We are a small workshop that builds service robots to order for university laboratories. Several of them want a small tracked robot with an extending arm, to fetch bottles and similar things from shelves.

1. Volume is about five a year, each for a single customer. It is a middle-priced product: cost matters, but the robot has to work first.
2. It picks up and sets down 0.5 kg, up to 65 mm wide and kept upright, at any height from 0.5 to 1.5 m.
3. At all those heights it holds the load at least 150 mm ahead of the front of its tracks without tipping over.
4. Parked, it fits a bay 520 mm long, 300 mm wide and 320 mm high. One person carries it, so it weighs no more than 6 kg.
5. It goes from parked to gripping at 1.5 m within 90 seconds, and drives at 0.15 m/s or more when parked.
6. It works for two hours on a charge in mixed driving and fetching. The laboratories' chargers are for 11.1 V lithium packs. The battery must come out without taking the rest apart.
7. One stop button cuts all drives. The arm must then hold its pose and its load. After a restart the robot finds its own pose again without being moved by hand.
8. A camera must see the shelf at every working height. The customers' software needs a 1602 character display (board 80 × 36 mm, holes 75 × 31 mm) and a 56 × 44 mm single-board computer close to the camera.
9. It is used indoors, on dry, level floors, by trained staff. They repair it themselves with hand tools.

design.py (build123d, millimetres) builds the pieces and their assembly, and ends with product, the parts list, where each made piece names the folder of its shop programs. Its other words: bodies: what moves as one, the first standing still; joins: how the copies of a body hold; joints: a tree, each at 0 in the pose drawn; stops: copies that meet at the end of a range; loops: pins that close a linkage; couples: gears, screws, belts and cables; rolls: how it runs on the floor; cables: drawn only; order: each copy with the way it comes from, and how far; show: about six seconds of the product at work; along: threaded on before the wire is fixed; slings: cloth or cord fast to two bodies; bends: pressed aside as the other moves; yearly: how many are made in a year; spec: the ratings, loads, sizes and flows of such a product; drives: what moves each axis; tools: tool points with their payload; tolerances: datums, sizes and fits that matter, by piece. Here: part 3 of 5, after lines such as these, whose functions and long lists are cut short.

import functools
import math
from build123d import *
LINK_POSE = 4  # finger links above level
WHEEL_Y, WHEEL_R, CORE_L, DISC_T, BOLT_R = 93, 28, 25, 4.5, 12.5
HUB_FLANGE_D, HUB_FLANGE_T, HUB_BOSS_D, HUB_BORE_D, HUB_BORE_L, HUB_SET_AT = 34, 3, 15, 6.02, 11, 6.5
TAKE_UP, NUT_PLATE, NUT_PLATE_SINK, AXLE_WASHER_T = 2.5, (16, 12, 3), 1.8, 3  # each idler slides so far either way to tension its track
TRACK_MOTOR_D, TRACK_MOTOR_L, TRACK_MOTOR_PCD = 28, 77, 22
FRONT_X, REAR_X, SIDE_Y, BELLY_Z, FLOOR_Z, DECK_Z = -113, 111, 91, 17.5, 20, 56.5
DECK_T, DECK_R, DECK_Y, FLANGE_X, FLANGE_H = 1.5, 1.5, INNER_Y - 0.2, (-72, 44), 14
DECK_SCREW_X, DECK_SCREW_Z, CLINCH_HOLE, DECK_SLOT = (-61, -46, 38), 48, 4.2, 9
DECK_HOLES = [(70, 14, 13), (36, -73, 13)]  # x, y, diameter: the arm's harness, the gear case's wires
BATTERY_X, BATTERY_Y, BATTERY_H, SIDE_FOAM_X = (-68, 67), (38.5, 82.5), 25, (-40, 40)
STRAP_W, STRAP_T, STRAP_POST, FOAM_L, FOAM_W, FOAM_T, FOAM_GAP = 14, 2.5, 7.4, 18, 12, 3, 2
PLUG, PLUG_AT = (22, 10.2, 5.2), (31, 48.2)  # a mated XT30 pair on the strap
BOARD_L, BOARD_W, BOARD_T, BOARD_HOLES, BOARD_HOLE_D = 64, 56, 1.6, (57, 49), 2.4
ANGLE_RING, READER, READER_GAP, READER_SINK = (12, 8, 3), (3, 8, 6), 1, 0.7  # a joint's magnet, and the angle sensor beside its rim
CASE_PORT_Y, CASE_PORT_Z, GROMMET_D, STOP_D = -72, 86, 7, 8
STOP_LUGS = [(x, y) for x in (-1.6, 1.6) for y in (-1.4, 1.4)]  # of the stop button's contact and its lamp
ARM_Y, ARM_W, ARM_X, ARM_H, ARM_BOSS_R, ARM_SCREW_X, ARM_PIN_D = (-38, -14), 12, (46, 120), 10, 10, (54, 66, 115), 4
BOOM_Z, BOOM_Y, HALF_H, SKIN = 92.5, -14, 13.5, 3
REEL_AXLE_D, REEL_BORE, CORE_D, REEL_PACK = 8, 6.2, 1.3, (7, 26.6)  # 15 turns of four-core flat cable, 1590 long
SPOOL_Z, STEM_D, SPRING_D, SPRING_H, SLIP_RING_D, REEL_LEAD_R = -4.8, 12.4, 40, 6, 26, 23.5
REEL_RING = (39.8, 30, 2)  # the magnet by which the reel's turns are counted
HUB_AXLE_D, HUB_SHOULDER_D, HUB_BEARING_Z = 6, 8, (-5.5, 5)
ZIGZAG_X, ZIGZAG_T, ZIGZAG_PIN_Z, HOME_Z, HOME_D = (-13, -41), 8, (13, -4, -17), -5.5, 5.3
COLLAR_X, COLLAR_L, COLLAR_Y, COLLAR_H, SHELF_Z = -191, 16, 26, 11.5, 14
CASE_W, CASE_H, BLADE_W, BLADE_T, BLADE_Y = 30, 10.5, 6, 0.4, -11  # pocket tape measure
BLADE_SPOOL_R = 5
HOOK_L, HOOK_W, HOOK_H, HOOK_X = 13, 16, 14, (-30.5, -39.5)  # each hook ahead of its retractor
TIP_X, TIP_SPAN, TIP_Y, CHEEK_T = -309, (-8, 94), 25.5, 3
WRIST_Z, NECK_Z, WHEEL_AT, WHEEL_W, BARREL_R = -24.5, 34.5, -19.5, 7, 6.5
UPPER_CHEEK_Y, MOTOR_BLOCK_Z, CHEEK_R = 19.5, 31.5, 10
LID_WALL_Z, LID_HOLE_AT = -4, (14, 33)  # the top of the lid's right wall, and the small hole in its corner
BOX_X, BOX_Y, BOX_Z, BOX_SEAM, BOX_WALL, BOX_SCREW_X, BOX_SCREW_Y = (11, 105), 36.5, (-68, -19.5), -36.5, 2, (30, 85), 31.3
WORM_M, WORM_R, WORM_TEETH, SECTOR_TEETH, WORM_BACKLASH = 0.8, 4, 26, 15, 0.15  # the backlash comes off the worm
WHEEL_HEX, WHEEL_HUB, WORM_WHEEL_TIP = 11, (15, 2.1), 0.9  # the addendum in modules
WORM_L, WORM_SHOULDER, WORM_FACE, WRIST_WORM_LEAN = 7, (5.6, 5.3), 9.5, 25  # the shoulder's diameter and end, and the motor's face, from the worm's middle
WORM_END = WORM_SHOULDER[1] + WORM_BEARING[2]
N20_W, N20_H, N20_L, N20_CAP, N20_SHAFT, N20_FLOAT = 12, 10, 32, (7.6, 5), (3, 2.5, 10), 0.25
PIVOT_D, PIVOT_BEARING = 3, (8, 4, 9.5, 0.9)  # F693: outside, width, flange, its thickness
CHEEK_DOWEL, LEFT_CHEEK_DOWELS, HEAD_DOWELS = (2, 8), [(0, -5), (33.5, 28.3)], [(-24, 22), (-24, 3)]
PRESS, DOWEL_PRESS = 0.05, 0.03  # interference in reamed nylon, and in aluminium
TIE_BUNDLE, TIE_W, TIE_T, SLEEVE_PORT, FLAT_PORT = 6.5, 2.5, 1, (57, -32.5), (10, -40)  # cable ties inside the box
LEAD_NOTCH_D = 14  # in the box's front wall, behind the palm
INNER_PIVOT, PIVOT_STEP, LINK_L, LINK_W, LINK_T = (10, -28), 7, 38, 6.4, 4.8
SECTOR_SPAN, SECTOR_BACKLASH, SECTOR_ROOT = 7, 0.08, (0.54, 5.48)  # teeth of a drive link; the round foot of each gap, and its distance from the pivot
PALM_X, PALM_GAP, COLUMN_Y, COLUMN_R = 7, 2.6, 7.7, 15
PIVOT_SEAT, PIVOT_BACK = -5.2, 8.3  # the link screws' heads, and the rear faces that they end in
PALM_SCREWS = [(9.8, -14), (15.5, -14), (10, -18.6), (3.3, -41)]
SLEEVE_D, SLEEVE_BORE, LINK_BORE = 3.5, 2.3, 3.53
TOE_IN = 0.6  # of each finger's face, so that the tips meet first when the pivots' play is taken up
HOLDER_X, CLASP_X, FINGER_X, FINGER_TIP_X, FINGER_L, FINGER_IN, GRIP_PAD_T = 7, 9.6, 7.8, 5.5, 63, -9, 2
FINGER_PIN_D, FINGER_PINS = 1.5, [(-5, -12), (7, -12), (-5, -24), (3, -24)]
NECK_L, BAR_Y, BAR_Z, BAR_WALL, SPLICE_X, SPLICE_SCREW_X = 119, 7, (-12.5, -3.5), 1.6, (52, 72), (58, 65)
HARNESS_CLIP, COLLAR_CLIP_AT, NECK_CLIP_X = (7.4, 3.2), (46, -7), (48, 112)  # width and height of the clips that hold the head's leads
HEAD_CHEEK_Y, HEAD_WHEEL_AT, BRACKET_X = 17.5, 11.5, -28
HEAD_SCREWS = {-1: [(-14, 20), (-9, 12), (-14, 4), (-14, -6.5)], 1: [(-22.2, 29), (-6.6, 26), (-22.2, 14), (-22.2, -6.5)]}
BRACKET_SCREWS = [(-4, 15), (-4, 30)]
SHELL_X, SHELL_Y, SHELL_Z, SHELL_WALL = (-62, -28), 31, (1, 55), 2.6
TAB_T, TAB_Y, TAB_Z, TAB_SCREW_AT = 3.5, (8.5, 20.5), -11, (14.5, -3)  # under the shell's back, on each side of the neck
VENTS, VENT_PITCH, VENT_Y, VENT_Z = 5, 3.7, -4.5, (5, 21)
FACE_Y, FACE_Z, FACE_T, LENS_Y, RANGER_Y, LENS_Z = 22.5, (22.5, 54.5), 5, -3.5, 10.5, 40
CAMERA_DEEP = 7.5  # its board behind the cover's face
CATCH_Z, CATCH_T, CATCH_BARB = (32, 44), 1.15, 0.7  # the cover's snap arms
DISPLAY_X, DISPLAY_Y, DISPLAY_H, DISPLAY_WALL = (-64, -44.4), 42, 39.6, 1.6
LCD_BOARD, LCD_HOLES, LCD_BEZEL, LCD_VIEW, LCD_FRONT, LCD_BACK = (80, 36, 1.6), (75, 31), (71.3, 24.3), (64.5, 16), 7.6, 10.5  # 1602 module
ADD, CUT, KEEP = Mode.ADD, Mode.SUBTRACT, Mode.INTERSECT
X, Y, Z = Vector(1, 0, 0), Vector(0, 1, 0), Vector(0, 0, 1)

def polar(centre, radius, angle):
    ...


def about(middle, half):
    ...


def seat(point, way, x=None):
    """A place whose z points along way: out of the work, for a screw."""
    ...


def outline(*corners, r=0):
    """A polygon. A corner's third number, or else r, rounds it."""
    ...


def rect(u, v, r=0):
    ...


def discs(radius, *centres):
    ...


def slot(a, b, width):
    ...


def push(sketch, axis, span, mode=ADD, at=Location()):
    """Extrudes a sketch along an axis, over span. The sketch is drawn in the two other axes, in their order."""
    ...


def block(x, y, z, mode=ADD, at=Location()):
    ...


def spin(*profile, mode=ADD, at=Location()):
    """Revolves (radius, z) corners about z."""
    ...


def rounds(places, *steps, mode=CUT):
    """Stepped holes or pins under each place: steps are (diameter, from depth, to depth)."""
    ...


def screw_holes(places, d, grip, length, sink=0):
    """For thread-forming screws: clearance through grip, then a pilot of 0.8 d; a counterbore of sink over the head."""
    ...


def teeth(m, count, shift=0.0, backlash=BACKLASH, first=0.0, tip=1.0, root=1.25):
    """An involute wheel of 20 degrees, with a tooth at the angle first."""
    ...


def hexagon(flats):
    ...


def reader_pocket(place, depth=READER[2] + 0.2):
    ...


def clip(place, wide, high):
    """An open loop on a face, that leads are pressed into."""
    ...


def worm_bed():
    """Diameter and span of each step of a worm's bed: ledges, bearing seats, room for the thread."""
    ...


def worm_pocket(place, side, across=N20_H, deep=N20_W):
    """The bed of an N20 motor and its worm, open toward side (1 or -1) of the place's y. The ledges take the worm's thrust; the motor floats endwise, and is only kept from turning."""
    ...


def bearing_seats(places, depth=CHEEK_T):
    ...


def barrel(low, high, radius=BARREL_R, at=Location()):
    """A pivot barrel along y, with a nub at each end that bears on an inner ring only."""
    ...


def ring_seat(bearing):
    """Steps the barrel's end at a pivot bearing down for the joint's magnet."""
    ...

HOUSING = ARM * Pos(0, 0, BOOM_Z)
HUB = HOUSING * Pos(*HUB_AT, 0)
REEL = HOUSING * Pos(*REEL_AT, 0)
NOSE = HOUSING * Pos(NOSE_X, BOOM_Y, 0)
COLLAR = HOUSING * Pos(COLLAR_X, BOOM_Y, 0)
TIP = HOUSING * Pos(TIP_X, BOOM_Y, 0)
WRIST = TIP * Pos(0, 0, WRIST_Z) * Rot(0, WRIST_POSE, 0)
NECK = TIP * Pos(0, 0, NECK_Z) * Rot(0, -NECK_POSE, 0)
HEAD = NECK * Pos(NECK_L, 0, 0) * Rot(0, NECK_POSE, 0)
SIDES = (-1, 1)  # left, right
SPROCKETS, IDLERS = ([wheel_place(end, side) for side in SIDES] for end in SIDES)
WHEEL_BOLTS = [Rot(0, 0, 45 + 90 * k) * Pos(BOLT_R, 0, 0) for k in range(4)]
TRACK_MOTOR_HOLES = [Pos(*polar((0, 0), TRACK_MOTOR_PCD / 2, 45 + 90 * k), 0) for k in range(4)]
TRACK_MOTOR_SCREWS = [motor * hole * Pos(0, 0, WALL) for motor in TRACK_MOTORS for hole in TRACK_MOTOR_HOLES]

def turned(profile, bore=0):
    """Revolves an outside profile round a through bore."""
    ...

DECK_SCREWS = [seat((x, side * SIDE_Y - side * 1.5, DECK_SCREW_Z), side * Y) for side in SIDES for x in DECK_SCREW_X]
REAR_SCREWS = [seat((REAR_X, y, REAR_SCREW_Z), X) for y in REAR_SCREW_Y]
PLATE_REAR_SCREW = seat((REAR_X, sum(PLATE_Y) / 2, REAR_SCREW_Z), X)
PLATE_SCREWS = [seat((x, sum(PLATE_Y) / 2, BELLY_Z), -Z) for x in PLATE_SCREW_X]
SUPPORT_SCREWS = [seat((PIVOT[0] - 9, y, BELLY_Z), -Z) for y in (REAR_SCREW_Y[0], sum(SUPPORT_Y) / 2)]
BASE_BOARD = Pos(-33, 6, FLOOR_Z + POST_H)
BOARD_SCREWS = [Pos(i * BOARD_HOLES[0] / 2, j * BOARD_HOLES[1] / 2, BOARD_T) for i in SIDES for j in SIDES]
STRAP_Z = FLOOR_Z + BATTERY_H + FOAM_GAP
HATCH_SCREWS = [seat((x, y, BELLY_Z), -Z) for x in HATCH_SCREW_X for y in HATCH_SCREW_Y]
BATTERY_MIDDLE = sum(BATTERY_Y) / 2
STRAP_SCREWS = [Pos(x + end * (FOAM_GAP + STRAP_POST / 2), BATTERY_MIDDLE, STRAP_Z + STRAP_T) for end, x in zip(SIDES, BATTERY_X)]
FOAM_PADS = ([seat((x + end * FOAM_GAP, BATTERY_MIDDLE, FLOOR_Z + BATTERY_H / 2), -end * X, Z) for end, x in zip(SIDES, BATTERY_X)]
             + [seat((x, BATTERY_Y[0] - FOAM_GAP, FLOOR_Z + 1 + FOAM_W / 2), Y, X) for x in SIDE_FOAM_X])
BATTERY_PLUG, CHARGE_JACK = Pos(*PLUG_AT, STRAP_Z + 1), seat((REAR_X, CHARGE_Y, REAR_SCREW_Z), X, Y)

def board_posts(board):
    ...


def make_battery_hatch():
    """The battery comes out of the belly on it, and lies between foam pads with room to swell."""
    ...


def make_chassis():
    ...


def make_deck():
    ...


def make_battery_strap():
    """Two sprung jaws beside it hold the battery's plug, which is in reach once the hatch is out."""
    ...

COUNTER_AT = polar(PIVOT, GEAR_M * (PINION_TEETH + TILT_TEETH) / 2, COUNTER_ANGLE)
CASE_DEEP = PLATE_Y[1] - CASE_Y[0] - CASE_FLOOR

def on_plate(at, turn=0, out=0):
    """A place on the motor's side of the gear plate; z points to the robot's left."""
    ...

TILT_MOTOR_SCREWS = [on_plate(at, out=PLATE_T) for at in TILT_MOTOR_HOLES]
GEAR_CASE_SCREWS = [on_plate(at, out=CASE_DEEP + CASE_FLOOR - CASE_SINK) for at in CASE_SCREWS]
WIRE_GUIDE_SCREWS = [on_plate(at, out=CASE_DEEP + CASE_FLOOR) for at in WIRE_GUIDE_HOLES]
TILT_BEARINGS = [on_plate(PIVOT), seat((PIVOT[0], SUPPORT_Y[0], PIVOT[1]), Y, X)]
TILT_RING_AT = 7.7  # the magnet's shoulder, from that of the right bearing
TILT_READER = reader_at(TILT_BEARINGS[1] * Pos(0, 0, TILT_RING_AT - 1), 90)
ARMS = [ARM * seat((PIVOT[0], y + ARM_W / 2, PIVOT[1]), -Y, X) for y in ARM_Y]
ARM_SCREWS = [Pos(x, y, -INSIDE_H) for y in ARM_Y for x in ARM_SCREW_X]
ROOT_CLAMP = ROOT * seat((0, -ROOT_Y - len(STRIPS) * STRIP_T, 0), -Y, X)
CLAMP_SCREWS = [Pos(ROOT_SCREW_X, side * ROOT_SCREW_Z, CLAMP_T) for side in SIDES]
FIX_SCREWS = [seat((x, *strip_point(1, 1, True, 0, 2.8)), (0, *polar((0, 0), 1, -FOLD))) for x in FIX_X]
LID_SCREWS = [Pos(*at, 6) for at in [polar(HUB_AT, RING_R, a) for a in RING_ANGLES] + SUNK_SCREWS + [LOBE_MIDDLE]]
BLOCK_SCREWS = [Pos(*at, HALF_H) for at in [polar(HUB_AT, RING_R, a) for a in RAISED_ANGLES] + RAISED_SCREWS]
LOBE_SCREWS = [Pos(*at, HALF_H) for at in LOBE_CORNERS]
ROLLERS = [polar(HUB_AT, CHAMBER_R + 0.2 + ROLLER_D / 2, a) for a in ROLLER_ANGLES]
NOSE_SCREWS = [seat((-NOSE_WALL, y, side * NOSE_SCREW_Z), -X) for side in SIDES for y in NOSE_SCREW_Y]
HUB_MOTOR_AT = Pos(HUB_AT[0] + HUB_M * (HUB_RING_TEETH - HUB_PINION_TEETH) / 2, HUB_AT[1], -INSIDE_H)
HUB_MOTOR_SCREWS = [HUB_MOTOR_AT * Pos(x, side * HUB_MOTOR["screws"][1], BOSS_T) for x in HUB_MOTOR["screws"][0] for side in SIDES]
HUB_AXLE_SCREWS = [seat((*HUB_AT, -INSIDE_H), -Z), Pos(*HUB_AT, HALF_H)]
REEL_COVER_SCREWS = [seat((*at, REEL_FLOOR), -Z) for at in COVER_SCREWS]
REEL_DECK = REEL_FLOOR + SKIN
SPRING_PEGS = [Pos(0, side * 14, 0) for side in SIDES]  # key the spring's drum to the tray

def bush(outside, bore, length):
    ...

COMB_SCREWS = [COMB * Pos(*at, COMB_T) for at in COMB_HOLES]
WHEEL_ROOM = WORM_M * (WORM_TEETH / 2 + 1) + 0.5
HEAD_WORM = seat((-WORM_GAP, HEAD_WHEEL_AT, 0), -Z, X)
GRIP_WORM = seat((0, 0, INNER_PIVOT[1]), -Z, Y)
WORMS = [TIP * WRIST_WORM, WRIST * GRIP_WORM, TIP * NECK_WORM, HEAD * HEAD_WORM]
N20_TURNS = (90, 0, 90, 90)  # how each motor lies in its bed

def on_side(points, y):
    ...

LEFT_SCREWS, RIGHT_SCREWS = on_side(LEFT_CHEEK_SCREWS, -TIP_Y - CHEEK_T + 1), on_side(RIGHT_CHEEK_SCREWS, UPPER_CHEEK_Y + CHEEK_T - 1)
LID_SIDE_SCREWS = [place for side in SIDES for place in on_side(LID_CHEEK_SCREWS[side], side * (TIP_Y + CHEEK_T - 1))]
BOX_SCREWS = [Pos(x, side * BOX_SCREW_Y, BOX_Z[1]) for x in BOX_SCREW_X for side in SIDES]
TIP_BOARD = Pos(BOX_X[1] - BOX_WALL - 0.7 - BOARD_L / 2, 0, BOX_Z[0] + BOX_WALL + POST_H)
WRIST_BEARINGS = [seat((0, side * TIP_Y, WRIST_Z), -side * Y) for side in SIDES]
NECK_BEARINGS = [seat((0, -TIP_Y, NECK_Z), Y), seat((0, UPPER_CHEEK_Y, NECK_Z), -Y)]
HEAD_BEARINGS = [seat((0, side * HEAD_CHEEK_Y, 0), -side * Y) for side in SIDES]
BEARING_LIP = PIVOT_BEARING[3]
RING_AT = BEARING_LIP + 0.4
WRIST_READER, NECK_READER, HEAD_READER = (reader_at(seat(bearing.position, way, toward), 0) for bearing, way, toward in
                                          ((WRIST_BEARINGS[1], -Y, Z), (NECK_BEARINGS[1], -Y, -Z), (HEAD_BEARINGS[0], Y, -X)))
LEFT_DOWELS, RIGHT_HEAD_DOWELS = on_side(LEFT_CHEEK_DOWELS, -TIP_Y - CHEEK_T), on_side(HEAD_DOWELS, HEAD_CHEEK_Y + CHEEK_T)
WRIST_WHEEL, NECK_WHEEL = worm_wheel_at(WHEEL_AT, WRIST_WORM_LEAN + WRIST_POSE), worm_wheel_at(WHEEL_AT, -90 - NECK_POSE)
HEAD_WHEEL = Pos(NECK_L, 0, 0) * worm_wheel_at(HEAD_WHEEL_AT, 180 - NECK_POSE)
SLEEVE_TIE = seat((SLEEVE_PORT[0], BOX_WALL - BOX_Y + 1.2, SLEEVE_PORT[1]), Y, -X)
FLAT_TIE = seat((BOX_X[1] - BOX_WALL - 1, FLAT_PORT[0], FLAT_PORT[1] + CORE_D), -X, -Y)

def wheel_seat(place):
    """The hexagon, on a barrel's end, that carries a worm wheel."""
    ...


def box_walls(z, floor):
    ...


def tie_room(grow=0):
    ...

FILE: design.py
def make_box_lid():
    """Its cheeks are screwed to the tip collar; the right one carries a wrist bearing, and the left one shuts in the wrist motor."""
    x0, outer = CHEEK_R + 0.4, TIP_Y + CHEEK_T
    with BuildPart() as lid:
        box_walls((BOX_SEAM, BOX_Z[1]), (BOX_SEAM, BOX_Z[1] - BOX_WALL))
        block(BOX_X, about(0, outer), (BOX_Z[1], -COLLAR_H))
        block((BOX_X[0], BOX_X[1] - BOX_WALL), about(0, TIP_Y), (BOX_SEAM, -COLLAR_H), CUT)
        block((44, BOX_X[1]), about(0, TIP_Y), (-COLLAR_H - BOX_WALL, -COLLAR_H))
        push(outline((x0, 0.6), (39, 0.6), (39, -58), (24, -58), (BOX_X[0] + 2.3, BOX_SEAM), (BOX_X[0], BOX_SEAM), (BOX_X[0], -20), (x0, -20)), "y", (-outer, -TIP_Y))
        push(outline((-8, LID_WALL_Z, 1), (BOX_X[1], LID_WALL_Z), (BOX_X[1], BOX_Z[1] - 2), (BOX_X[0] + 1, BOX_Z[1] - 2), (BOX_X[0] + 1, WRIST_Z - 8), (-8, WRIST_Z - 8, 7.9)), "y", (TIP_Y, outer))
        block((40, 75), (-BOX_Y, BOX_WALL - BOX_Y), (BOX_SEAM, BOX_SEAM + 8), CUT)  # the head's harness leaves here
        block((58, 68), (BOX_Y - BOX_WALL, BOX_Y), (BOX_SEAM, BOX_SEAM + 9), CUT)  # service port
        for tie, gap in ((SLEEVE_TIE, TIE_BUNDLE / 2), (FLAT_TIE, -CORE_D / 2)):
            push(tie_room() & rect((-5, 5), (gap, 15)), "z", (-3 if tie is FLAT_TIE else -2, TIE_W + 2), at=tie)  # saddles that the cables are tied to
        block(about(0, TIE_BUNDLE / 2), (TIE_BUNDLE, 15), (-3, -1), at=FLAT_TIE)
        bearing_seats(WRIST_BEARINGS[1:])
        reader_pocket(WRIST_READER)
        screw_holes(LID_SIDE_SCREWS, 2.2, CHEEK_T, 1, sink=1)
        rounds(BOX_SCREWS, (2.5, 0, BOX_WALL))
        rounds([Pos(*LID_HOLE_AT, BOX_Z[1])], (1.6, 0, BOX_WALL))
    return lid.part


def make_box():
    with BuildPart() as box:
        box_walls((BOX_Z[0], BOX_SEAM), (BOX_Z[0] + BOX_WALL, BOX_SEAM))
        rounds([seat((BOX_X[0], 0, BOX_SEAM), -X)], (LEAD_NOTCH_D, 0, BOX_WALL))  # the gripper motor's lead swings down into this as the wrist rises
        rounds(BOX_SCREWS, (5.2, BOX_WALL, BOX_Z[1] - BOX_Z[0] - 1), mode=ADD)
        for screw in BOX_SCREWS:
            block(about(0, 1.5), (0, math.copysign(BOX_Y - BOX_SCREW_Y - 1, screw.position.Y)), (BOX_Z[0] + 1 - BOX_Z[1], BOX_SEAM - BOX_Z[1]), at=screw)
        screw_holes(BOX_SCREWS, 2.2, BOX_WALL, 9.5)
        board_posts(TIP_BOARD)
    return box.part


# ================================================================ gripper
def pivot(side, outer):
    return side * (INNER_PIVOT[0] + outer * PIVOT_STEP), INNER_PIVOT[1] + outer * PIVOT_STEP


def link_at(side, outer):
    """A finger link's place, from its root: x runs along it, z is the hinge."""
    return seat((0, *pivot(side, outer)), side * X, side * Y) * Rot(0, 0, LINK_POSE)


HOLDERS = [Pos(0, side * y, z) for side in SIDES for y, z in [polar(INNER_PIVOT, LINK_L, LINK_POSE)]]
FINGERS = [holder * Rot(0, 0, 90 - 90 * side) for side, holder in zip(SIDES, HOLDERS)]
FIRST_TEETH = [180 - LINK_POSE - k * 360 / SECTOR_TEETH for k in (1, 0.5)]  # of the left and the right drive link
PAD_PLACE = Pos(0, FINGER_IN, -FINGER_L) * Rot(-TOE_IN, 0, 0) * seat((0, 0, FINGER_L), -Y, X)
PALM_PIVOTS = [seat((PIVOT_SEAT, *pivot(side, outer)), -X) for side in SIDES for outer in (0, 1)]
PLATE_FIXINGS = [seat((-PALM_X + 0.8, side * y, z), -X) for side in SIDES for y, z in PALM_SCREWS]


def holder_pivots(side):
    return [seat((PIVOT_SEAT, side * step, step), -X) for step in (0, PIVOT_STEP)]


def palm_outline():
    half = [(COLUMN_Y, -11.9, 0), (17.5, -11.9, 2), (23, -20, 4), (5, -44.5, 3)]
    return outline(*half, *[(-y, z, r) for y, z, r in half[::-1]])


def make_palm():
    """The wrist's barrel with the hexagon for its worm wheel, the column that holds the gripper motor, and the rear plate of the finger links."""
    with BuildPart() as palm:
        push(palm_outline(), "x", (-PALM_GAP, PIVOT_BACK))
        for side in SIDES:
            push(discs(7.3, pivot(side, 0)) + outline((side * 6.2, -60), (side * 40, -60), (side * 40, -16), (side * 13.2, -16.9), (side * 13.2, -24), (side * 6.2, -28)), "x", about(0, PALM_GAP), CUT)
        push(rect((-N20_H / 2, PALM_X), (-20, COLUMN_R)) & (discs(COLUMN_R, (0, 0)) + rect((-10, 10), (-20, 0))), "y", about(0, COLUMN_Y))
        barrel(BEARING_LIP - TIP_Y, TIP_Y - BEARING_LIP)
        block((-PALM_X, -N20_H / 2), about(0, COLUMN_Y + 0.2), (-20, COLUMN_R), CUT)
        wheel_seat(WRIST_WHEEL)
        worm_pocket(GRIP_WORM, -1, N20_W, N20_H)
        ring_seat(Pos(0, 0, -WRIST_Z) * WRIST_BEARINGS[1])
        push(slot((0, 10), (0, 20), 3), "x", (0, PALM_X), CUT)  # the motor's lead is laid in here
        rounds([seat((0, side * TIP_Y, 0), side * Y) for side in SIDES], (PIVOT_D - PRESS, 0, 12))
        screw_holes(PALM_PIVOTS, 2.2, PALM_GAP - PIVOT_SEAT, 13)
        screw_holes(PLATE_FIXINGS, 2.2, PALM_X - PALM_GAP - 0.8, 9.5)
    return palm.part


def make_palm_plate():
    """It also shuts the seats of the grip worm's bearings."""
    with BuildPart() as plate:
        push(palm_outline(), "x", (-PALM_X, -PALM_GAP))
        block((-PALM_X, -N20_H / 2), about(0, COLUMN_Y), (-12, COLUMN_R - 1.8))
        block((-N20_H / 2, 0), about(0, COLUMN_Y + 0.2), (-20.2, 0), CUT)
        for d, z in worm_bed():
            push(discs(d / 2, (0, 0)), "z", z, CUT, GRIP_WORM)
        screw_holes(PALM_PIVOTS + PLATE_FIXINGS, 2.2, PALM_X, 6, sink=2)
    return plate.part


def link_outline(tooth=None):
    """With tooth, the angle of the first tooth of the worm sector at its root. The teeth are straight, and thinned for the worm's lead."""
    body = slot((0, 0), (LINK_L, 0), LINK_W)
    if tooth is None:
        return body
    gaps = [tooth + (k - 0.5) * 360 / SECTOR_TEETH for k in range(SECTOR_SPAN + 1)]
    wheel = teeth(WORM_M, SECTOR_TEETH, backlash=SECTOR_BACKLASH, first=tooth, tip=WORM_WHEEL_TIP, root=SECTOR_TEETH / 2 - SECTOR_ROOT[1] / WORM_M)
    sector = outline((0, 0), *[polar((0, 0), LINK_L, a) for a in gaps]) & wheel
    return body + (sector - discs(SECTOR_ROOT[0], *[polar((0, 0), SECTOR_ROOT[1], a) for a in gaps]))


def finger_link(tooth=None):
    with BuildPart() as link:
        push(link_outline(tooth), "z", about(0, LINK_T / 2))
        push(discs(LINK_BORE / 2, (0, 0), (LINK_L, 0)), "z", about(0, LINK_T), CUT)
    return link.part


def make_left_drive_link():
    return finger_link(FIRST_TEETH[0])


def make_right_drive_link():
    return finger_link(FIRST_TEETH[1])


def make_guide_link():
    return finger_link()


def make_pivot_sleeve():
    return bush(SLEEVE_D, SLEEVE_BORE, 2 * PALM_GAP)


def finger_holder(side):
    """A fork for the two links, and two cheeks that clasp the finger's root."""
    shape = lambda *corners: outline(*[(side * y, z, r) for y, z, r in corners])
    with BuildPart() as holder:
        push(shape((4.5, 13, 2), (13, 14, 2.5), (14.3, -6, 0), (-8.5, -6, 0), (-8.5, -2, 2)), "x", (-HOLDER_X, PIVOT_BACK))
        push(shape((-9, -4.3, 0), (11, -4.3, 0), (11, 20, 0), (-9, 20, 0)), "x", about(0, PALM_GAP), CUT)
        for face in SIDES:
            push(outline((face * (HOLDER_X - 1), -1.5), (face * HOLDER_X, -1.5), (face * CLASP_X, -5.5), (face * CLASP_X, -29), (face * (FINGER_X + 0.1), -29), (face * (FINGER_X + 0.1), -6), (face * (HOLDER_X - 1), -6)), "y", (-8.5 * side, 14.3 * side))
        push(shape((-10, 20, 0), (15, 20, 0), (15, -6, 0), (7, -29, 3), (-8.4, -28.5, 3), (-10, -4, 0)), "x", about(0, CLASP_X), KEEP)
        screw_holes(holder_pivots(side), 2.2, PALM_GAP - PIVOT_SEAT, 13, sink=5)
        push(discs((FINGER_PIN_D - PRESS) / 2, *[(side * y, z) for y, z in FINGER_PINS]), "x", about(0, CLASP_X), CUT)
    return holder.part


def make_left_holder():
    return finger_holder(-1)


def make_right_holder():
    return finger_holder(1)


def finger_taper():
    return outline((-FINGER_X, -6), (-FINGER_X, -29), (-FINGER_TIP_X, -FINGER_L, 1), (FINGER_TIP_X, -FINGER_L, 1), (FINGER_X, -29), (FINGER_X, -6))


def make_finger():
    """A stiff ribbed jaw with four bays; its rubber pad gives to what it grips."""
    face = lambda z: FINGER_IN + (z + FINGER_L) * math.tan(math.radians(TOE_IN))
    back = lambda z: 14 + (z + 6) * (14 - FINGER_IN - 3.5) / (FINGER_L - 6)
    with BuildPart() as finger:
        push(outline((face(-6), -6), (FINGER_IN, -FINGER_L, 1), (back(-FINGER_L), -FINGER_L, 1), (back(-6), -6)), "x", about(0, FINGER_X))
        push(finger_taper(), "y", (-20, 20), KEEP)
        for top, low in ((-30, -38), (-39.3, -46.5), (-47.8, -54), (-55.3, -60)):
            push(outline((face(top) + 1.6, top), (face(low) + 1.6, low), (back(low) - 1.6, low), (back(top) - 1.6, top)), "x", about(0, FINGER_X), CUT)
        push(discs(FINGER_PIN_D / 2 + 0.05, *FINGER_PINS), "x", about(0, FINGER_X), CUT)
    return finger.part


def make_grip_pad():
    with BuildPart() as pad:
        push(finger_taper(), "z", (0, GRIP_PAD_T))
    return pad.part


# ================================================================ neck and head
SPLICE_SCREWS = [Pos(x + 3.5, 0, BAR_Z[1]) for x in SPLICE_SCREW_X] + [place for side in SIDES for place in on_side([(x, sum(BAR_Z) / 2) for x in SPLICE_SCREW_X], side * BAR_Y)]
HEAD_CHEEK_SCREWS = {side: on_side(HEAD_SCREWS[side], side * (HEAD_CHEEK_Y + CHEEK_T - 1)) for side in SIDES}
HEAD_BACK_SCREWS = [seat((BRACKET_X + 4.5, y, z), X) for y, z in BRACKET_SCREWS]
TAB_SCREWS = [seat((BRACKET_X - TAB_T, side * TAB_SCREW_AT[0], TAB_SCREW_AT[1]), -X) for side in SIDES]
NECK_CLIPS = [seat((x, 0, BAR_Z[0]), -Z, X) for x in NECK_CLIP_X]
DISPLAY_Z = SHELL_Z[1] + DISPLAY_H / 2
LCD = seat((DISPLAY_X[0] + LCD_FRONT - 0.5, 0, DISPLAY_Z), -X, -Y)
LCD_POSTS = [(i * LCD_HOLES[0] / 2, j * LCD_HOLES[1] / 2) for i in SIDES for j in SIDES]
LCD_SCREWS = [LCD * seat((*at, -6), -Z) for at in LCD_POSTS]
FOOT_SCREWS = [Pos(DISPLAY_X[1] + 5.5, side * 18, SHELL_Z[1] + 2) for side in SIDES]
COMPUTER = seat((SHELL_X[1] - SHELL_WALL - 3.5, 0, 28), -X, -Y)
COMPUTER_SCREWS = [COMPUTER * Pos(side * 14, 12, BOARD_T) for side in SIDES]
CAMERA = seat((SHELL_X[0] - FACE_T + CAMERA_DEEP, 0, LENS_Z), -X, -Y)
CAMERA_SCREWS = [CAMERA * seat((side * 14, -8.3, -BOARD_T), -Z) for side in SIDES]


def lattice(x, bays):
    """Hollows the neck's bar over x and opens it into a truss."""
    step, middle = (x[1] - x[0]) / (bays + 1), sum(BAR_Z) / 2
    block(x, about(0, BAR_Y - BAR_WALL), (BAR_Z[0] + BAR_WALL, BAR_Z[1] - BAR_WALL), CUT)
    for k in range(bays):
        u, way = x[0] + step * (k + 1), (-1) ** k
        bay = lambda v, half: outline((u - step + 1.6, v - way * half), (u + step - 1.6, v - way * half), (u, v + way * half))
        push(bay(0, BAR_Y - BAR_WALL - 0.4), "z", BAR_Z, CUT)
        push(bay(middle, (BAR_Z[1] - BAR_Z[0]) / 2 - BAR_WALL - 0.2), "y", about(0, BAR_Y), CUT)


def splice(play, mode):
    block((SPLICE_X[0] - play, SPLICE_X[1]), about(0, BAR_Y - BAR_WALL - 0.1 + play), (BAR_Z[0] + BAR_WALL + 0.1 - play, BAR_Z[1] - BAR_WALL - 0.1 + play), mode)


def make_lower_neck():
    with BuildPart() as neck:
        push(outline((-5, 0), (-5, BAR_Z[0], 6), (SPLICE_X[1], BAR_Z[0]), (SPLICE_X[1], BAR_Z[1]), (10, BAR_Z[1], 4), (4, 3)), "y", about(0, BAR_Y))
        barrel(BEARING_LIP - TIP_Y, UPPER_CHEEK_Y - BEARING_LIP)
        wheel_seat(NECK_WHEEL)
        ring_seat(Pos(0, 0, -NECK_Z) * NECK_BEARINGS[1])
        lattice((12, SPLICE_X[0] - 2), 5)
        clip(NECK_CLIPS[0], *HARNESS_CLIP)
        splice(0.1, CUT)
        push(discs((PIVOT_D - PRESS) / 2, (0, 0)), "y", about(0, TIP_Y), CUT)
        rounds(SPLICE_SCREWS, (2.5, 0, BAR_WALL))
    return neck.part


def make_upper_neck():
    end = Pos(NECK_L, 0, 0)
    with BuildPart() as neck:
        push(outline((SPLICE_X[1], BAR_Z[0]), (NECK_L + 5, BAR_Z[0], 6), (NECK_L + 5, 0), (NECK_L - 4, 2), (NECK_L - 7, BAR_Z[1]), (SPLICE_X[1], BAR_Z[1])), "y", about(0, BAR_Y))
        barrel(BEARING_LIP - HEAD_CHEEK_Y, HEAD_CHEEK_Y - BEARING_LIP, 5.5, end)
        wheel_seat(HEAD_WHEEL)
        ring_seat(end * HEAD_BEARINGS[0])
        lattice((SPLICE_X[1] + 2, NECK_L - 9), 5)
        clip(NECK_CLIPS[1], *HARNESS_CLIP)
        splice(0, ADD)
        push(discs((PIVOT_D - PRESS) / 2, (NECK_L, 0)), "y", about(0, TIP_Y), CUT)
        screw_holes(SPLICE_SCREWS, 2.2, BAR_WALL, 6.5)
    return neck.part


def make_head_bracket():
    with BuildPart() as bracket:
        push(outline((BRACKET_X, -11), (-9, -11), (-7, 6), (-3.8, 12), (-3.8, 31), (BRACKET_X, 35)), "y", about(0, HEAD_CHEEK_Y))
        block((BRACKET_X + 6.5, -7.3), (HEAD_WHEEL_AT - 8, HEAD_CHEEK_Y), (30, WORM_FACE + N20_L + 2))
        block((BRACKET_X, 0), about(0, BAR_Y + 0.6), (-12, WORM_L / 2 + 1), CUT)
        push(discs(WHEEL_ROOM, (0, 0)), "y", (0, HEAD_CHEEK_Y), CUT)
        worm_pocket(HEAD_WORM, -1)
        block((-10.3, 0), (-HEAD_CHEEK_Y, -BAR_Y), (-12, READER[1] / 2 + 0.3), CUT)  # room for the angle sensor and its lead
        rounds(RIGHT_HEAD_DOWELS, (CHEEK_DOWEL[0] - PRESS, 0, CHEEK_DOWEL[1] + 0.5))
        screw_holes(HEAD_CHEEK_SCREWS[-1] + HEAD_CHEEK_SCREWS[1], 2.2, CHEEK_T - 1, 6.5)
        screw_holes(HEAD_BACK_SCREWS, 2.2, 4.5, 9.5, sink=20)
        screw_holes(TAB_SCREWS, 2.2, TAB_T, 9.5)
    return bracket.part


def head_cheek(side):
    with BuildPart() as cheek:
        push(outline((BRACKET_X, -12), (-4, -10.5, 6), (5, -6, 0), (2, 7.5, 0), (-3, 11, 3), (-3.5, 31, 3), (BRACKET_X, 35)) + discs(8, (0, 0)), "y", (side * HEAD_CHEEK_Y, side * (HEAD_CHEEK_Y + CHEEK_T)))
        bearing_seats([HEAD_BEARINGS[side > 0]])
        screw_holes(HEAD_CHEEK_SCREWS[side], 2.2, CHEEK_T, 6.5, sink=1)
        if side < 0:
            reader_pocket(HEAD_READER)
        else:
            rounds(RIGHT_HEAD_DOWELS, (CHEEK_DOWEL[0] + 0.02, 0, CHEEK_T))
    return cheek.part


def make_left_head_cheek():
    return head_cheek(-1)


def make_right_head_cheek():
    return head_cheek(1)


def make_head_shell():
    """Open at both sides."""
    (x0, x1), (z0, z1) = SHELL_X, SHELL_Z
    with BuildPart() as shell:
        push(rect(SHELL_X, SHELL_Z, 2), "y", about(0, SHELL_Y))
        block((x0 + SHELL_WALL, x1 - SHELL_WALL), about(0, SHELL_Y), (z0 + SHELL_WALL + 1, z1 - SHELL_WALL - 1), CUT)
        for side in SIDES:
            block((x1 - TAB_T, x1), [side * y for y in TAB_Y], (TAB_Z, z0 + 2))
        rounds(TAB_SCREWS, (2.5, 0, TAB_T))
        rounds(HEAD_BACK_SCREWS, (5.5, 4.5 + SHELL_WALL - 0.1, 4.5 + SHELL_WALL + 3), mode=ADD)
        rounds(COMPUTER_SCREWS, (5.5, BOARD_T, BOARD_T + 3.6), mode=ADD)
        rounds(FOOT_SCREWS, (5.5, 3, 6.7), mode=ADD)
        push(rect(about(0, FACE_Y - 3), (FACE_Z[0] + 3, FACE_Z[1] - 3.5), 1), "x", (x0, x0 + SHELL_WALL), CUT)
        for k in range(VENTS):
            push(rect(about(VENT_Y + (k - VENTS // 2) * VENT_PITCH, 0.95), VENT_Z), "x", (x0, x0 + SHELL_WALL), CUT)
        screw_holes(HEAD_BACK_SCREWS, 2.2, 4.5, 9.5)
        screw_holes(FOOT_SCREWS, 2.2, 2, 6.5)
        screw_holes(COMPUTER_SCREWS, 2.2, BOARD_T, 6.5)
    return shell.part


def make_camera_cover():
    """Snaps into the shell; a finger frees its arms through the open sides."""
    x = SHELL_X[0]
    with BuildPart() as cover:
        push(rect(about(0, FACE_Y), FACE_Z, 3), "x", (x - FACE_T, x))
        chamfer(cover.faces().sort_by(Axis.X)[0].edges(), 0.8)
        push(rect(about(0, FACE_Y - 3.15), (FACE_Z[0] + 3.15, FACE_Z[1] - 3.65), 1), "x", (x, x + 2))
        push(rect(about(0, FACE_Y - 4.6), (FACE_Z[0] + 4.6, FACE_Z[1] - 5.1)), "x", (x - FACE_T + 1.6, x + 2), CUT)
        for side in SIDES:
            y, back, hook = FACE_Y - 3.15, x + SHELL_WALL + 2, x + SHELL_WALL + 0.1
            block((x, x + 2), (side * (y - 2), side * y), (CATCH_Z[0] - 0.6, CATCH_Z[1]), CUT)
            push(rect((x + 0.6, back), (CATCH_Z[0], CATCH_Z[1] + 3)), "y", (side * (y - CATCH_T), side * y))
            push(outline(*[(u, side * v) for u, v in ((hook, y), (hook, y + 0.15 + CATCH_BARB), (hook + 0.3, y + 0.15 + CATCH_BARB), (back, y))]), "z", (CATCH_Z[0], CATCH_Z[0] + 3))
        rounds(CAMERA_SCREWS, (5, BOARD_T, BOARD_T + CAMERA_DEEP - 1), mode=ADD)
        screw_holes(CAMERA_SCREWS, 2.2, BOARD_T, 6.5)
        push(discs(5.1, (LENS_Y, LENS_Z)) + rect(about(RANGER_Y, 5.4), about(LENS_Z, 5.4)), "x", (x - FACE_T, x - FACE_T + 1.6), CUT)
    return cover.part


def make_display_case():
    x0, x1 = DISPLAY_X
    with BuildPart() as case:
        push(rect(about(0, DISPLAY_Y), about(DISPLAY_Z, DISPLAY_H / 2), 0.8), "x", (x0, x1 - DISPLAY_WALL))
        block((x0 + DISPLAY_WALL, x1), about(0, DISPLAY_Y - DISPLAY_WALL), about(DISPLAY_Z, DISPLAY_H / 2 - DISPLAY_WALL), CUT)
        push(discs(2.9, *LCD_POSTS), "z", (0, LCD_FRONT - 1), at=LCD)
        block(about(0, LCD_BEZEL[0] / 2 + 0.3), about(0, LCD_BEZEL[1] / 2 + 0.3), (0, LCD_FRONT), CUT, LCD)  # the 1602 module's frame
        screw_holes(LCD_SCREWS, 2, 6, 11.5)
    return case.part


def make_display_back():
    x1 = DISPLAY_X[1]
    with BuildPart() as back:
        push(rect(about(0, DISPLAY_Y), about(DISPLAY_Z, DISPLAY_H / 2), 0.8), "x", (x1 - DISPLAY_WALL, x1))
        push(discs(2.9, *LCD_POSTS) & rect(about(0, LCD_BOARD[0] / 2), about(0, LCD_BOARD[1] / 2)), "z", (-LCD_BOARD[2], -LCD_BACK - 1), at=LCD)
        push(rect((x1 - 1, x1 + 10), about(0, 24), 2), "z", (SHELL_Z[1], SHELL_Z[1] + 2))
        for y in (-12, 0, 12):
            push(outline((x1, SHELL_Z[1] + 2), (x1 + 9, SHELL_Z[1] + 2), (x1, SHELL_Z[1] + 7)), "y", about(y, 1))  # gussets
        rounds(LCD_SCREWS, (4.1, -8, 0), (2.3, 0, 6))
        rounds(FOOT_SCREWS, (2.5, 0, 2))
        push(discs(4, (22, DISPLAY_Z)), "x", (x1 - DISPLAY_WALL, x1), CUT)  # the harness enters here
    return back.part


# ================================================================ bought parts
HEADS = {"ISO4762": {2.5: (4.5, 2.5), 3: (5.5, 3)}, "ISO7380": {2.5: (4.7, 1.4), 3: (5.7, 1.65), 4: (7.6, 2.2)}, "ISO7045": {4: (8, 3.1), 6: (12, 4.6)}}


@functools.cache
def screw(kind, d, length):
    with BuildPart() as part:
        shank = [(0, -length), (0.1 * d, -length), (d / 2, 0.8 * d - length)] if kind == "TAPPING" else [(0, -length), (0.38 * d, -length), (d / 2, 0.12 * d - length)]
        if kind == "ISO10642":
            high = 0
            spin(*shank, (d / 2, -0.62 * d), (1.12 * d, 0), (0, 0))
        elif kind == "ISO4026":
            high = 0
            spin(*shank, (d / 2, 0), (0, 0))
        else:
            head, high = (1.9 * d, 0.83 * d) if kind == "TAPPING" else HEADS[kind][d]
            crown = [(head / 2, 0.9 * high), (0.45 * head, high)] if kind == "ISO4762" else [(head / 2, (0.2 if kind == "ISO7380" else 0.45) * high), (0.42 * head, 0.75 * high), (0.28 * head, high)]
            spin(*shank, (d / 2, 0), (head / 2, 0), *crown, (0, high))
        if kind in ("TAPPING", "ISO7045"):
            push(rect(about(0, 0.45 * d), about(0, 0.12 * d)) + rect(about(0, 0.12 * d), about(0, 0.45 * d)), "z", (0.4 * high, high), CUT)
        else:
            push(outline(*[polar((0, 0), (0.27 if kind == "ISO4026" else 0.37) * d, 60 * k) for k in range(6)]), "z", (high - 0.4 * d, high), CUT)
    return part.part


@functools.cache
def nut(d, flats, high):
    with BuildPart() as part:
        push(hexagon(flats) - discs(d / 2, (0, 0)), "z", (0, high))
    return part.part


@functools.cache
def dowel(d, length):
    with BuildPart() as part:
        spin((0, 0), (0.4 * d, 0), (d / 2, 0.1 * d), (d / 2, length - 0.1 * d), (0.4 * d, length), (0, length))
    return part.part


@functools.cache
def spring_pin(d, length):
    with BuildPart() as part:
        spin((0.3 * d, 0), (0.42 * d, 0), (d / 2, 0.2 * d), (d / 2, length - 0.2 * d), (0.42 * d, length), (0.3 * d, length))
        block((0, d), about(0, 0.04 * d), (0, length), CUT)
    return part.part

def make_clinch_nut():
    with BuildPart() as part:
        turned([(CLINCH_HOLE / 2, -0.9), (CLINCH_HOLE / 2, 0), (3.15, 0), (3.15, 1.5)], 3)
    return part.part


def make_insert():
    with BuildPart() as part:
        turned([(2, -4), (2, 0)], 3)
    return part.part


def make_lock_nut():
    with BuildPart() as part:
        add(nut(6, 10, 5.2))
        turned([(4.7, 5.2), (4.7, 6.3), (4, 7)], 6)
    return part.part


def make_cable_tie():
    """Closed round a cable and its saddle, with the tail cut off."""
    with BuildPart() as tie:
        push(tie_room(TIE_T) - tie_room(), "z", (0, TIE_W))
        block((TIE_BUNDLE / 2 + 0.1, TIE_BUNDLE / 2 + 3.7), about(TIE_BUNDLE / 2, 2.5), about(TIE_W / 2, 2.2))
    return tie.part


def make_spring_drum():
    with BuildPart() as drum:
        add(bush(SPRING_D, 16.1, SPRING_H))
        rounds(SPRING_PEGS, (3, 0, 2.5), mode=ADD)
    return drum.part


ring = functools.cache(bush)


def inner_ring(bore, outside, width):
    return ring(bore + 0.325 * (outside - bore), bore, width)


def outer_ring(bore, outside, width):
    """With the balls and shields, which stand back from its faces."""
    near, far = (bore + 0.325 * (outside - bore)) / 2 + 0.03, outside / 2 - 0.16 * (outside - bore)
    with BuildPart() as part:
        spin((near, 0.3), (far, 0.3), (far, 0), (outside / 2, 0), (outside / 2, width), (far, width), (far, width - 0.3), (near, width - 0.3))
    return part.part


def make_pivot_bearing():
    outside, width, flange, lip = PIVOT_BEARING
    with BuildPart() as part:
        add(Pos(0, 0, lip - width) * outer_ring(PIVOT_D, outside, width))
        push(discs(flange / 2, (0, 0)) - discs(outside / 2 - 0.2, (0, 0)), "z", (0, lip))
    return part.part


def flatted_shaft(d, over, length, flat, inside):
    with BuildPart() as shaft:
        push(discs(d / 2, (0, 0)), "z", (-inside, length))
        block((-d, d), (over - d / 2, d), (length - flat, length), CUT)
    return shaft.part


def make_track_motor():
    r = TRACK_MOTOR_D / 2
    with BuildPart() as motor:
        spin((3.03, 2), (8, 2), (8, 0), (r, 0), (r, -33), (r - 0.4, -33.4), (r - 0.15, -34), (r - 0.15, -71), (r - 2, -71), (r - 2, -TRACK_MOTOR_L), (0, -TRACK_MOTOR_L), (0, -8), (3.03, -8))
        rounds(TRACK_MOTOR_HOLES, (3, 0, 5))
    return motor.part


def worm_gear_motor(box, end, can, shaft, bush, screws, thread):
    """The mounting face lies on z = 0, and the motor toward -x."""
    tail = end - box[0] - can[1]
    with BuildPart() as motor:
        push(rect((end - box[0], end), about(0, box[1] / 2), 3), "z", (-box[2], 0))
        push(discs(can[0] / 2, (0, -box[2] / 2)), "x", (tail, end - box[0]))
        push(discs(10, (0, -box[2] / 2)), "x", (tail - 8, tail))  # encoder
        push(discs(bush / 2, (0, 0)), "z", (0, 0.8))
        rounds([Location()], (shaft[0] + 0.06, -1, 12))
        rounds([Pos(x, side * screws[1], 0) for x in screws[0] for side in SIDES], (thread, 0, thread + 2))
    return motor.part


def make_n20_motor():
    with BuildPart() as motor:
        block(about(0, N20_W / 2), about(0, N20_H / 2), (-9, 0))
        push(discs(N20_W / 2, (0, 0)) & rect((-N20_W, N20_W), about(0, N20_H / 2)), "z", (-24, -9))
        push(discs(2.5, (0, 0)), "z", (-26, -24))
        block(about(0, N20_W / 2), about(0, N20_H / 2), (-27, -26))  # encoder board
        push(discs(N20_CAP[0] / 2, (0, 0)), "z", (-N20_L, N20_CAP[1] - N20_L))  # its magnet's cap
        push(discs(2, (0, 0)), "z", (0, 0.8))
        rounds([Location()], (3.06, -1, 4.5))
    return motor.part


def make_battery():
    with BuildPart() as pack:
        push(rect(BATTERY_Y, (FLOOR_Z, FLOOR_Z + BATTERY_H), 3), "x", BATTERY_X)
    return pack.part


def make_battery_foam():
    with BuildPart() as foam:
        block(about(sum(BATTERY_X) / 2, 20), about(BATTERY_MIDDLE, FOAM_W / 2), (STRAP_Z - FOAM_T, STRAP_Z))
    return foam.part


def make_foam_pad():
    with BuildPart() as foam:
        block(about(0, FOAM_L / 2), about(0, FOAM_W / 2), (0, FOAM_T))
    return foam.part


def make_battery_plug():
    with BuildPart() as plug:
        push(rect(about(0, PLUG[1] / 2), (0, PLUG[2]), 0.2), "x", about(0, PLUG[0] / 2))
    return plug.part


def make_charge_socket():
    with BuildPart() as socket:
        spin((0, -13), (3.25, -13), (3.25, -8), (4, -8), (4, 0), (5, 0), (5, 2), (2.85, 2), (2.85, -7), (1, -7), (1, 1), (0, 1))
    return socket.part


def make_angle_sensor():
    with BuildPart() as sensor:
        block((0, READER[0]), about(0, READER[1] / 2), (0, READER[2]))
    return sensor.part


def make_grommet():
    with BuildPart() as grommet:
        spin((2.4, -4.5), (GROMMET_D / 2, -4.5), (GROMMET_D / 2 + 0.6, -3), (GROMMET_D / 2, -3), (GROMMET_D / 2, 0), (5.5, 0), (5.5, 5, 1), (4, 5), (4, 9), (2.4, 9))
    return grommet.part


def make_deck_grommet():
    r = DECK_HOLES[0][2] / 2
    with BuildPart() as grommet:
        spin((r - 1.5, 1.2), (r + 1.2, 1.2), (r + 1.2, 0), (r, 0), (r, -DECK_T), (r + 0.7, -DECK_T), (r, -DECK_T - 1.2), (r - 1.5, -DECK_T - 1.2))
        block((-2 * r, 0), about(0, 0.1), about(0, r), CUT)  # slit, so that it goes round leads that have their plugs on
    return grommet.part


def make_stop_button():
    with BuildPart() as button:
        spin((0, -12), (STOP_D / 2 - 0.5, -12), (STOP_D / 2 - 0.5, -5), (STOP_D / 2, -4.5), (STOP_D / 2, 0), (7, 0), (7, 1.5), (6.3, 1.5), (6.3, 6, 2), (0, 6))
        for x, y in STOP_LUGS:
            block(about(x, 0.25), about(y, 0.8), (-15, -12))
    return button.part


def make_tape_case():
    with BuildPart() as case:
        push(rect(about(0, CASE_W / 2), about(0, CASE_W / 2), 8), "z", (0, CASE_H))
        fillet(case.edges().filter_by(Plane.XY), 1.6)
        push(discs(BLADE_T - BLADE_Y, (0, 0)) - discs(BLADE_SPOOL_R, (0, 0)), "z", about(CASE_H / 2, BLADE_W / 2 + 0.03), CUT)
        block((-CASE_W / 2, 0), about(BLADE_Y, BLADE_T / 2 + 0.03), about(CASE_H / 2, BLADE_W / 2 + 0.03), CUT)
    return case.part


def tape_blade(hook_x):
    """The tape, from its coil in the case to its end tab ahead of the hook."""
    end = hook_x - HOOK_L / 2
    with BuildPart() as blade:
        push(discs(BLADE_T / 2 - BLADE_Y, (0, 0)) - discs(BLADE_SPOOL_R, (0, 0)), "z", about(CASE_H / 2, BLADE_W / 2))
        block((end, -1), about(BLADE_Y, BLADE_T / 2), about(CASE_H / 2, BLADE_W / 2))
        block((end - 1.5, end), about(BLADE_Y, 2.5), about(CASE_H / 2, BLADE_W / 2))
    return blade.part


def make_nose_tape():
    return tape_blade(HOOK_X[0])


def make_collar_tape():
    return tape_blade(HOOK_X[1])


def make_lcd_board():
    with BuildPart() as board:
        push(rect(about(0, LCD_BOARD[0] / 2), about(0, LCD_BOARD[1] / 2)) - discs(1.25, *LCD_POSTS), "z", (-LCD_BOARD[2], 0))
        block((-33, 7), (14, 16.5), (-4.1, -LCD_BOARD[2]))
        block((-33.5, 8), (-1.5, 17), (-5.7, -4.1))  # I2C backpack
        block((-9, -2.5), (3.5, 10), (-LCD_BACK, -5.7))
    return board.part


def make_lcd_bezel():
    with BuildPart() as bezel:
        push(rect(about(0, LCD_BEZEL[0] / 2), about(0, LCD_BEZEL[1] / 2)) - rect(about(0, LCD_VIEW[0] / 2), about(0, LCD_VIEW[1] / 2), 1), "z", (0, LCD_FRONT))
    return bezel.part


def make_lcd_screen():
    with BuildPart() as screen:
        push(rect(about(0, LCD_VIEW[0] / 2), about(0, LCD_VIEW[1] / 2), 1), "z", (0, LCD_FRONT - 0.5))
    return screen.part


def make_head_computer():
    with BuildPart() as computer:
        push(rect(about(0, 28), about(0, 22), 2) - discs(1.3, (-14, 12), (14, 12)), "z", (0, BOARD_T))
        block((-7, 7), (-8, 6), (BOARD_T, 6))  # processor under its heat sink
        block((14, 28), (-20, -7), (BOARD_T, 8.5))  # USB socket
        block((-27, -22), (-18, 18), (BOARD_T, 10))  # pin header
        block((21, 27), (2, 18), (BOARD_T, 7))  # harness socket
    return computer.part


def make_camera_board():
    with BuildPart() as board:
        push(rect(about(0, 17.4), (-11.5, 8.5), 1) - discs(1.3, (-14, -8.3), (14, -8.3)), "z", (-BOARD_T, 0))
        block(about(-RANGER_Y, 5.2), about(0, 5.2), (0, CAMERA_DEEP - 0.2))  # time-of-flight ranger
        block(about(-RANGER_Y, 3.6), about(0, 3.6), (CAMERA_DEEP - 0.8, CAMERA_DEEP), CUT)
        spin((0, 0), (4.9, 0), (4.9, CAMERA_DEEP - 0.2), (3, CAMERA_DEEP - 0.2), (3, CAMERA_DEEP - 1.5), (0, CAMERA_DEEP - 1.5), at=Pos(-LENS_Y, 0, 0))
    return board.part


def make_camera_lens():
    with BuildPart() as lens:
        spin((0, 0), (3, 0), (3, 1.2, 1), (0, 1.2))
    return lens.part


def make_ranger_window():
    with BuildPart() as window:
        block(about(0, 3.6), about(0, 3.6), (0, 0.5))
    return window.part


# ================================================================ assembly
def within(frames, places):
    """Each of the places in each of the frames."""
    return [frame * place for frame in (frames if isinstance(frames, list) else [frames]) for place in places]


def lifted(places, z):
    return [place * Pos(0, 0, z) for place in places]


WHEELS = SPROCKETS + IDLERS
IDLER_BEARINGS = within(IDLERS, [Pos(0, 0, z) for z in (0, CORE_L - 5)])
COUNTER_BUSHES = [on_plate(COUNTER_AT, out=z) for z in (0, CASE_DEEP)]
ARM_PINS = within(ARMS, [seat((-9, 0, ARM_W / 2), X)])
HUB_BEARINGS = [HUB * Pos(0, 0, z) for z in HUB_BEARING_Z]
HUB_DRIVE = HOUSING * HUB_MOTOR_AT
ROLLER_PLACES = [HOUSING * Pos(*at, 0) for at in ROLLERS]
CORES = [REEL * Pos(0, 0, (k - 2) * CORE_D) for k in range(4)]
SLIP_RING_Z = REEL_DECK + SPRING_H
SLIP_RING_H = SPOOL_Z - SLIP_RING_Z - 0.5
ZIGZAGS = [NOSE * Pos(x, 0, 0) for x in ZIGZAG_X]
CLINCH_NUTS = [seat((x, side * (DECK_Y - DECK_T), DECK_SCREW_Z), -side * Y) for side in SIDES for x in DECK_SCREW_X]
WORM_WHEELS = [WRIST * WRIST_WHEEL, NECK * NECK_WHEEL, NECK * HEAD_WHEEL]
DRIVE_BOARDS = [BASE_BOARD, TIP * TIP_BOARD]
N20_MOTORS = [worm * Pos(0, 0, -WORM_FACE) * Rot(0, 0, turn) for worm, turn in zip(WORMS, N20_TURNS)]
PIVOT_BEARINGS = within(TIP, WRIST_BEARINGS + NECK_BEARINGS) + within(HEAD, HEAD_BEARINGS)
PIVOT_RINGS = lifted(PIVOT_BEARINGS, BEARING_LIP - PIVOT_BEARING[1])
WORM_BEARINGS = within(WORMS, [Pos(0, 0, z) for z in (-WORM_END, WORM_SHOULDER[1])])
CHEEK_DOWELS = within(TIP, LEFT_DOWELS) + within(HEAD, RIGHT_HEAD_DOWELS)
# The magnets of tilt, wrist, neck and head; their sensors, and the reel's
ANGLE_RINGS = [TILT_BEARINGS[1] * Pos(0, 0, TILT_RING_AT), *lifted([PIVOT_BEARINGS[k] for k in (1, 3, 4)], RING_AT)]
READERS = [TILT_READER, TIP * WRIST_READER, TIP * NECK_READER, HEAD * HEAD_READER, REEL * Rot(0, 0, 35) * Pos(REEL_RING[1] / 2 + 0.5, 0, SLIP_RING_Z)]
HOLDER_PLACES, FINGER_PLACES = within(WRIST, HOLDERS), within(WRIST, FINGERS)
LINK_SCREWS = within(WRIST, PALM_PIVOTS) + [holder * at for side, holder in zip(SIDES, HOLDER_PLACES) for at in holder_pivots(side)]
SLEEVES = lifted(LINK_SCREWS, PIVOT_SEAT - PALM_GAP)
FINGER_PIN_PLACES = [holder * seat((-9, side * y, z), X) for side, holder in zip(SIDES, HOLDER_PLACES) for y, z in FINGER_PINS]
GRIP_PADS = within(FINGER_PLACES, [PAD_PLACE])

# Each set of screws: standard, thread, length, places. Machine screws are set with medium threadlocker, but for those of deck and hatch.
SCREWS = {
    "Track motor screw": ("ISO10642", 3, 8, TRACK_MOTOR_SCREWS),
    "Axle end screw": ("ISO7380", 4, 35, lifted(IDLERS, CORE_L + AXLE_WASHER_T)),
    "Wheel bolt": ("ISO10642", 3, 30, within(WHEELS, [bolt * Rot(180, 0, 0) for bolt in WHEEL_BOLTS])),
    "Wheel centre screw": ("ISO7045", 4, 10, lifted(SPROCKETS, CORE_L + DISC_T)),
    "Wheel set screw": ("ISO4026", 4, 4, within(SPROCKETS, [seat((0, 6.5, HUB_SET_AT), Y)])),
    "Deck screw": ("ISO7380", 3, 6, DECK_SCREWS),
    "Hatch screw": ("ISO10642", 3, 6, HATCH_SCREWS),
    "Strap screw": ("TAPPING", 2.9, 9.5, STRAP_SCREWS),
    "Board screw": ("TAPPING", 2.2, 6.5, within(DRIVE_BOARDS, BOARD_SCREWS)),
    "Support screw": ("TAPPING", 2.9, 13, SUPPORT_SCREWS + REAR_SCREWS),
    "Gear plate screw": ("ISO10642", 3, 10, PLATE_SCREWS),
    "Gear plate rear screw": ("ISO7380", 3, 10, [PLATE_REAR_SCREW]),
    "Tilt motor screw": ("ISO10642", 4, 10, TILT_MOTOR_SCREWS),
    "Gear case screw": ("ISO4762", 3, 25, GEAR_CASE_SCREWS),
    "Wire guide screw": ("TAPPING", 2.2, 13, WIRE_GUIDE_SCREWS),
    "Arm screw": ("ISO10642", 4, 10, within(HOUSING, ARM_SCREWS)),
    "Hub axle screw": ("ISO10642", 3, 8, within(HOUSING, HUB_AXLE_SCREWS)),
    "Hub motor screw": ("ISO7380", 3, 6, within(HOUSING, HUB_MOTOR_SCREWS)),
    "Root screw": ("ISO10642", 3, 10, within(HUB * ROOT_CLAMP, CLAMP_SCREWS)),
    "Lid screw": ("TAPPING", 2.2, 13, within(HOUSING, LID_SCREWS)),
    "Lobe screw": ("TAPPING", 2.2, 19, within(HOUSING, LOBE_SCREWS)),
    "Block screw": ("TAPPING", 2.9, 22, within(HOUSING, BLOCK_SCREWS)),
    "Reel bolt": ("ISO7045", 6, 45, [REEL * Pos(0, 0, HALF_H)]),
    "Reel cover screw": ("TAPPING", 2.2, 9.5, within(HOUSING, REEL_COVER_SCREWS)),
    "Nose screw": ("TAPPING", 2.9, 13, within(NOSE, NOSE_SCREWS)),
    "Comb screw": ("TAPPING", 2.2, 6.5, within(COLLAR, COMB_SCREWS)),
    "Strip screw": ("TAPPING", 2.2, 9.5, within(TIP, FIX_SCREWS)),
    "Cheek screw": ("TAPPING", 2.2, 6.5, within(TIP, LEFT_SCREWS + RIGHT_SCREWS + LID_SIDE_SCREWS)),
    "Box screw": ("TAPPING", 2.2, 9.5, within(TIP, BOX_SCREWS)),
    "Palm screw": ("TAPPING", 2.2, 9.5, within(WRIST, PLATE_FIXINGS)),
    "Link screw": ("TAPPING", 2.2, 13, LINK_SCREWS),
    "Splice screw": ("TAPPING", 2.2, 6.5, within(NECK, SPLICE_SCREWS)),
    "Head cheek screw": ("TAPPING", 2.2, 6.5, within(HEAD, HEAD_CHEEK_SCREWS[-1] + HEAD_CHEEK_SCREWS[1])),
    "Shell screw": ("TAPPING", 2.2, 9.5, within(HEAD, HEAD_BACK_SCREWS)),
    "Tab screw": ("TAPPING", 2.2, 9.5, within(HEAD, TAB_SCREWS)),
    "Computer screw": ("TAPPING", 2.2, 6.5, within(HEAD, COMPUTER_SCREWS)),
    "Camera screw": ("TAPPING", 2.2, 6.5, within(HEAD, CAMERA_SCREWS)),
    "Display screw": ("TAPPING", 2, 12, within(HEAD, LCD_SCREWS)),
    "Display foot screw": ("TAPPING", 2.2, 6.5, within(HEAD, FOOT_SCREWS)),
}


def placed(places, piece):
    return [place * piece for place in places]


def screws(name):
    *size, places = SCREWS[name]
    return placed(places, screw(*size))


if __name__ == "__main__":
    assembly = Compound(children=[
        Location() * make_chassis(),  # Chassis-1
        Location() * make_deck(),  # Deck-1
        *placed([Pos(x, y, DECK_Z) for x, y, _ in DECK_HOLES], make_deck_grommet()),  # Deck grommet
        *placed(CLINCH_NUTS, make_clinch_nut()),  # Deck nut
        *placed(lifted(HATCH_SCREWS, BELLY_Z - FLOOR_Z), make_insert()),  # Hatch insert
        Location() * make_battery_hatch(),  # Battery hatch-1
        Location() * make_battery(),  # Battery-1
        Location() * make_battery_foam(),  # Battery foam-1
        *placed(FOAM_PADS, make_foam_pad()),  # Foam pad
        Location() * make_battery_strap(),  # Battery strap-1
        BATTERY_PLUG * make_battery_plug(),  # Battery plug-1
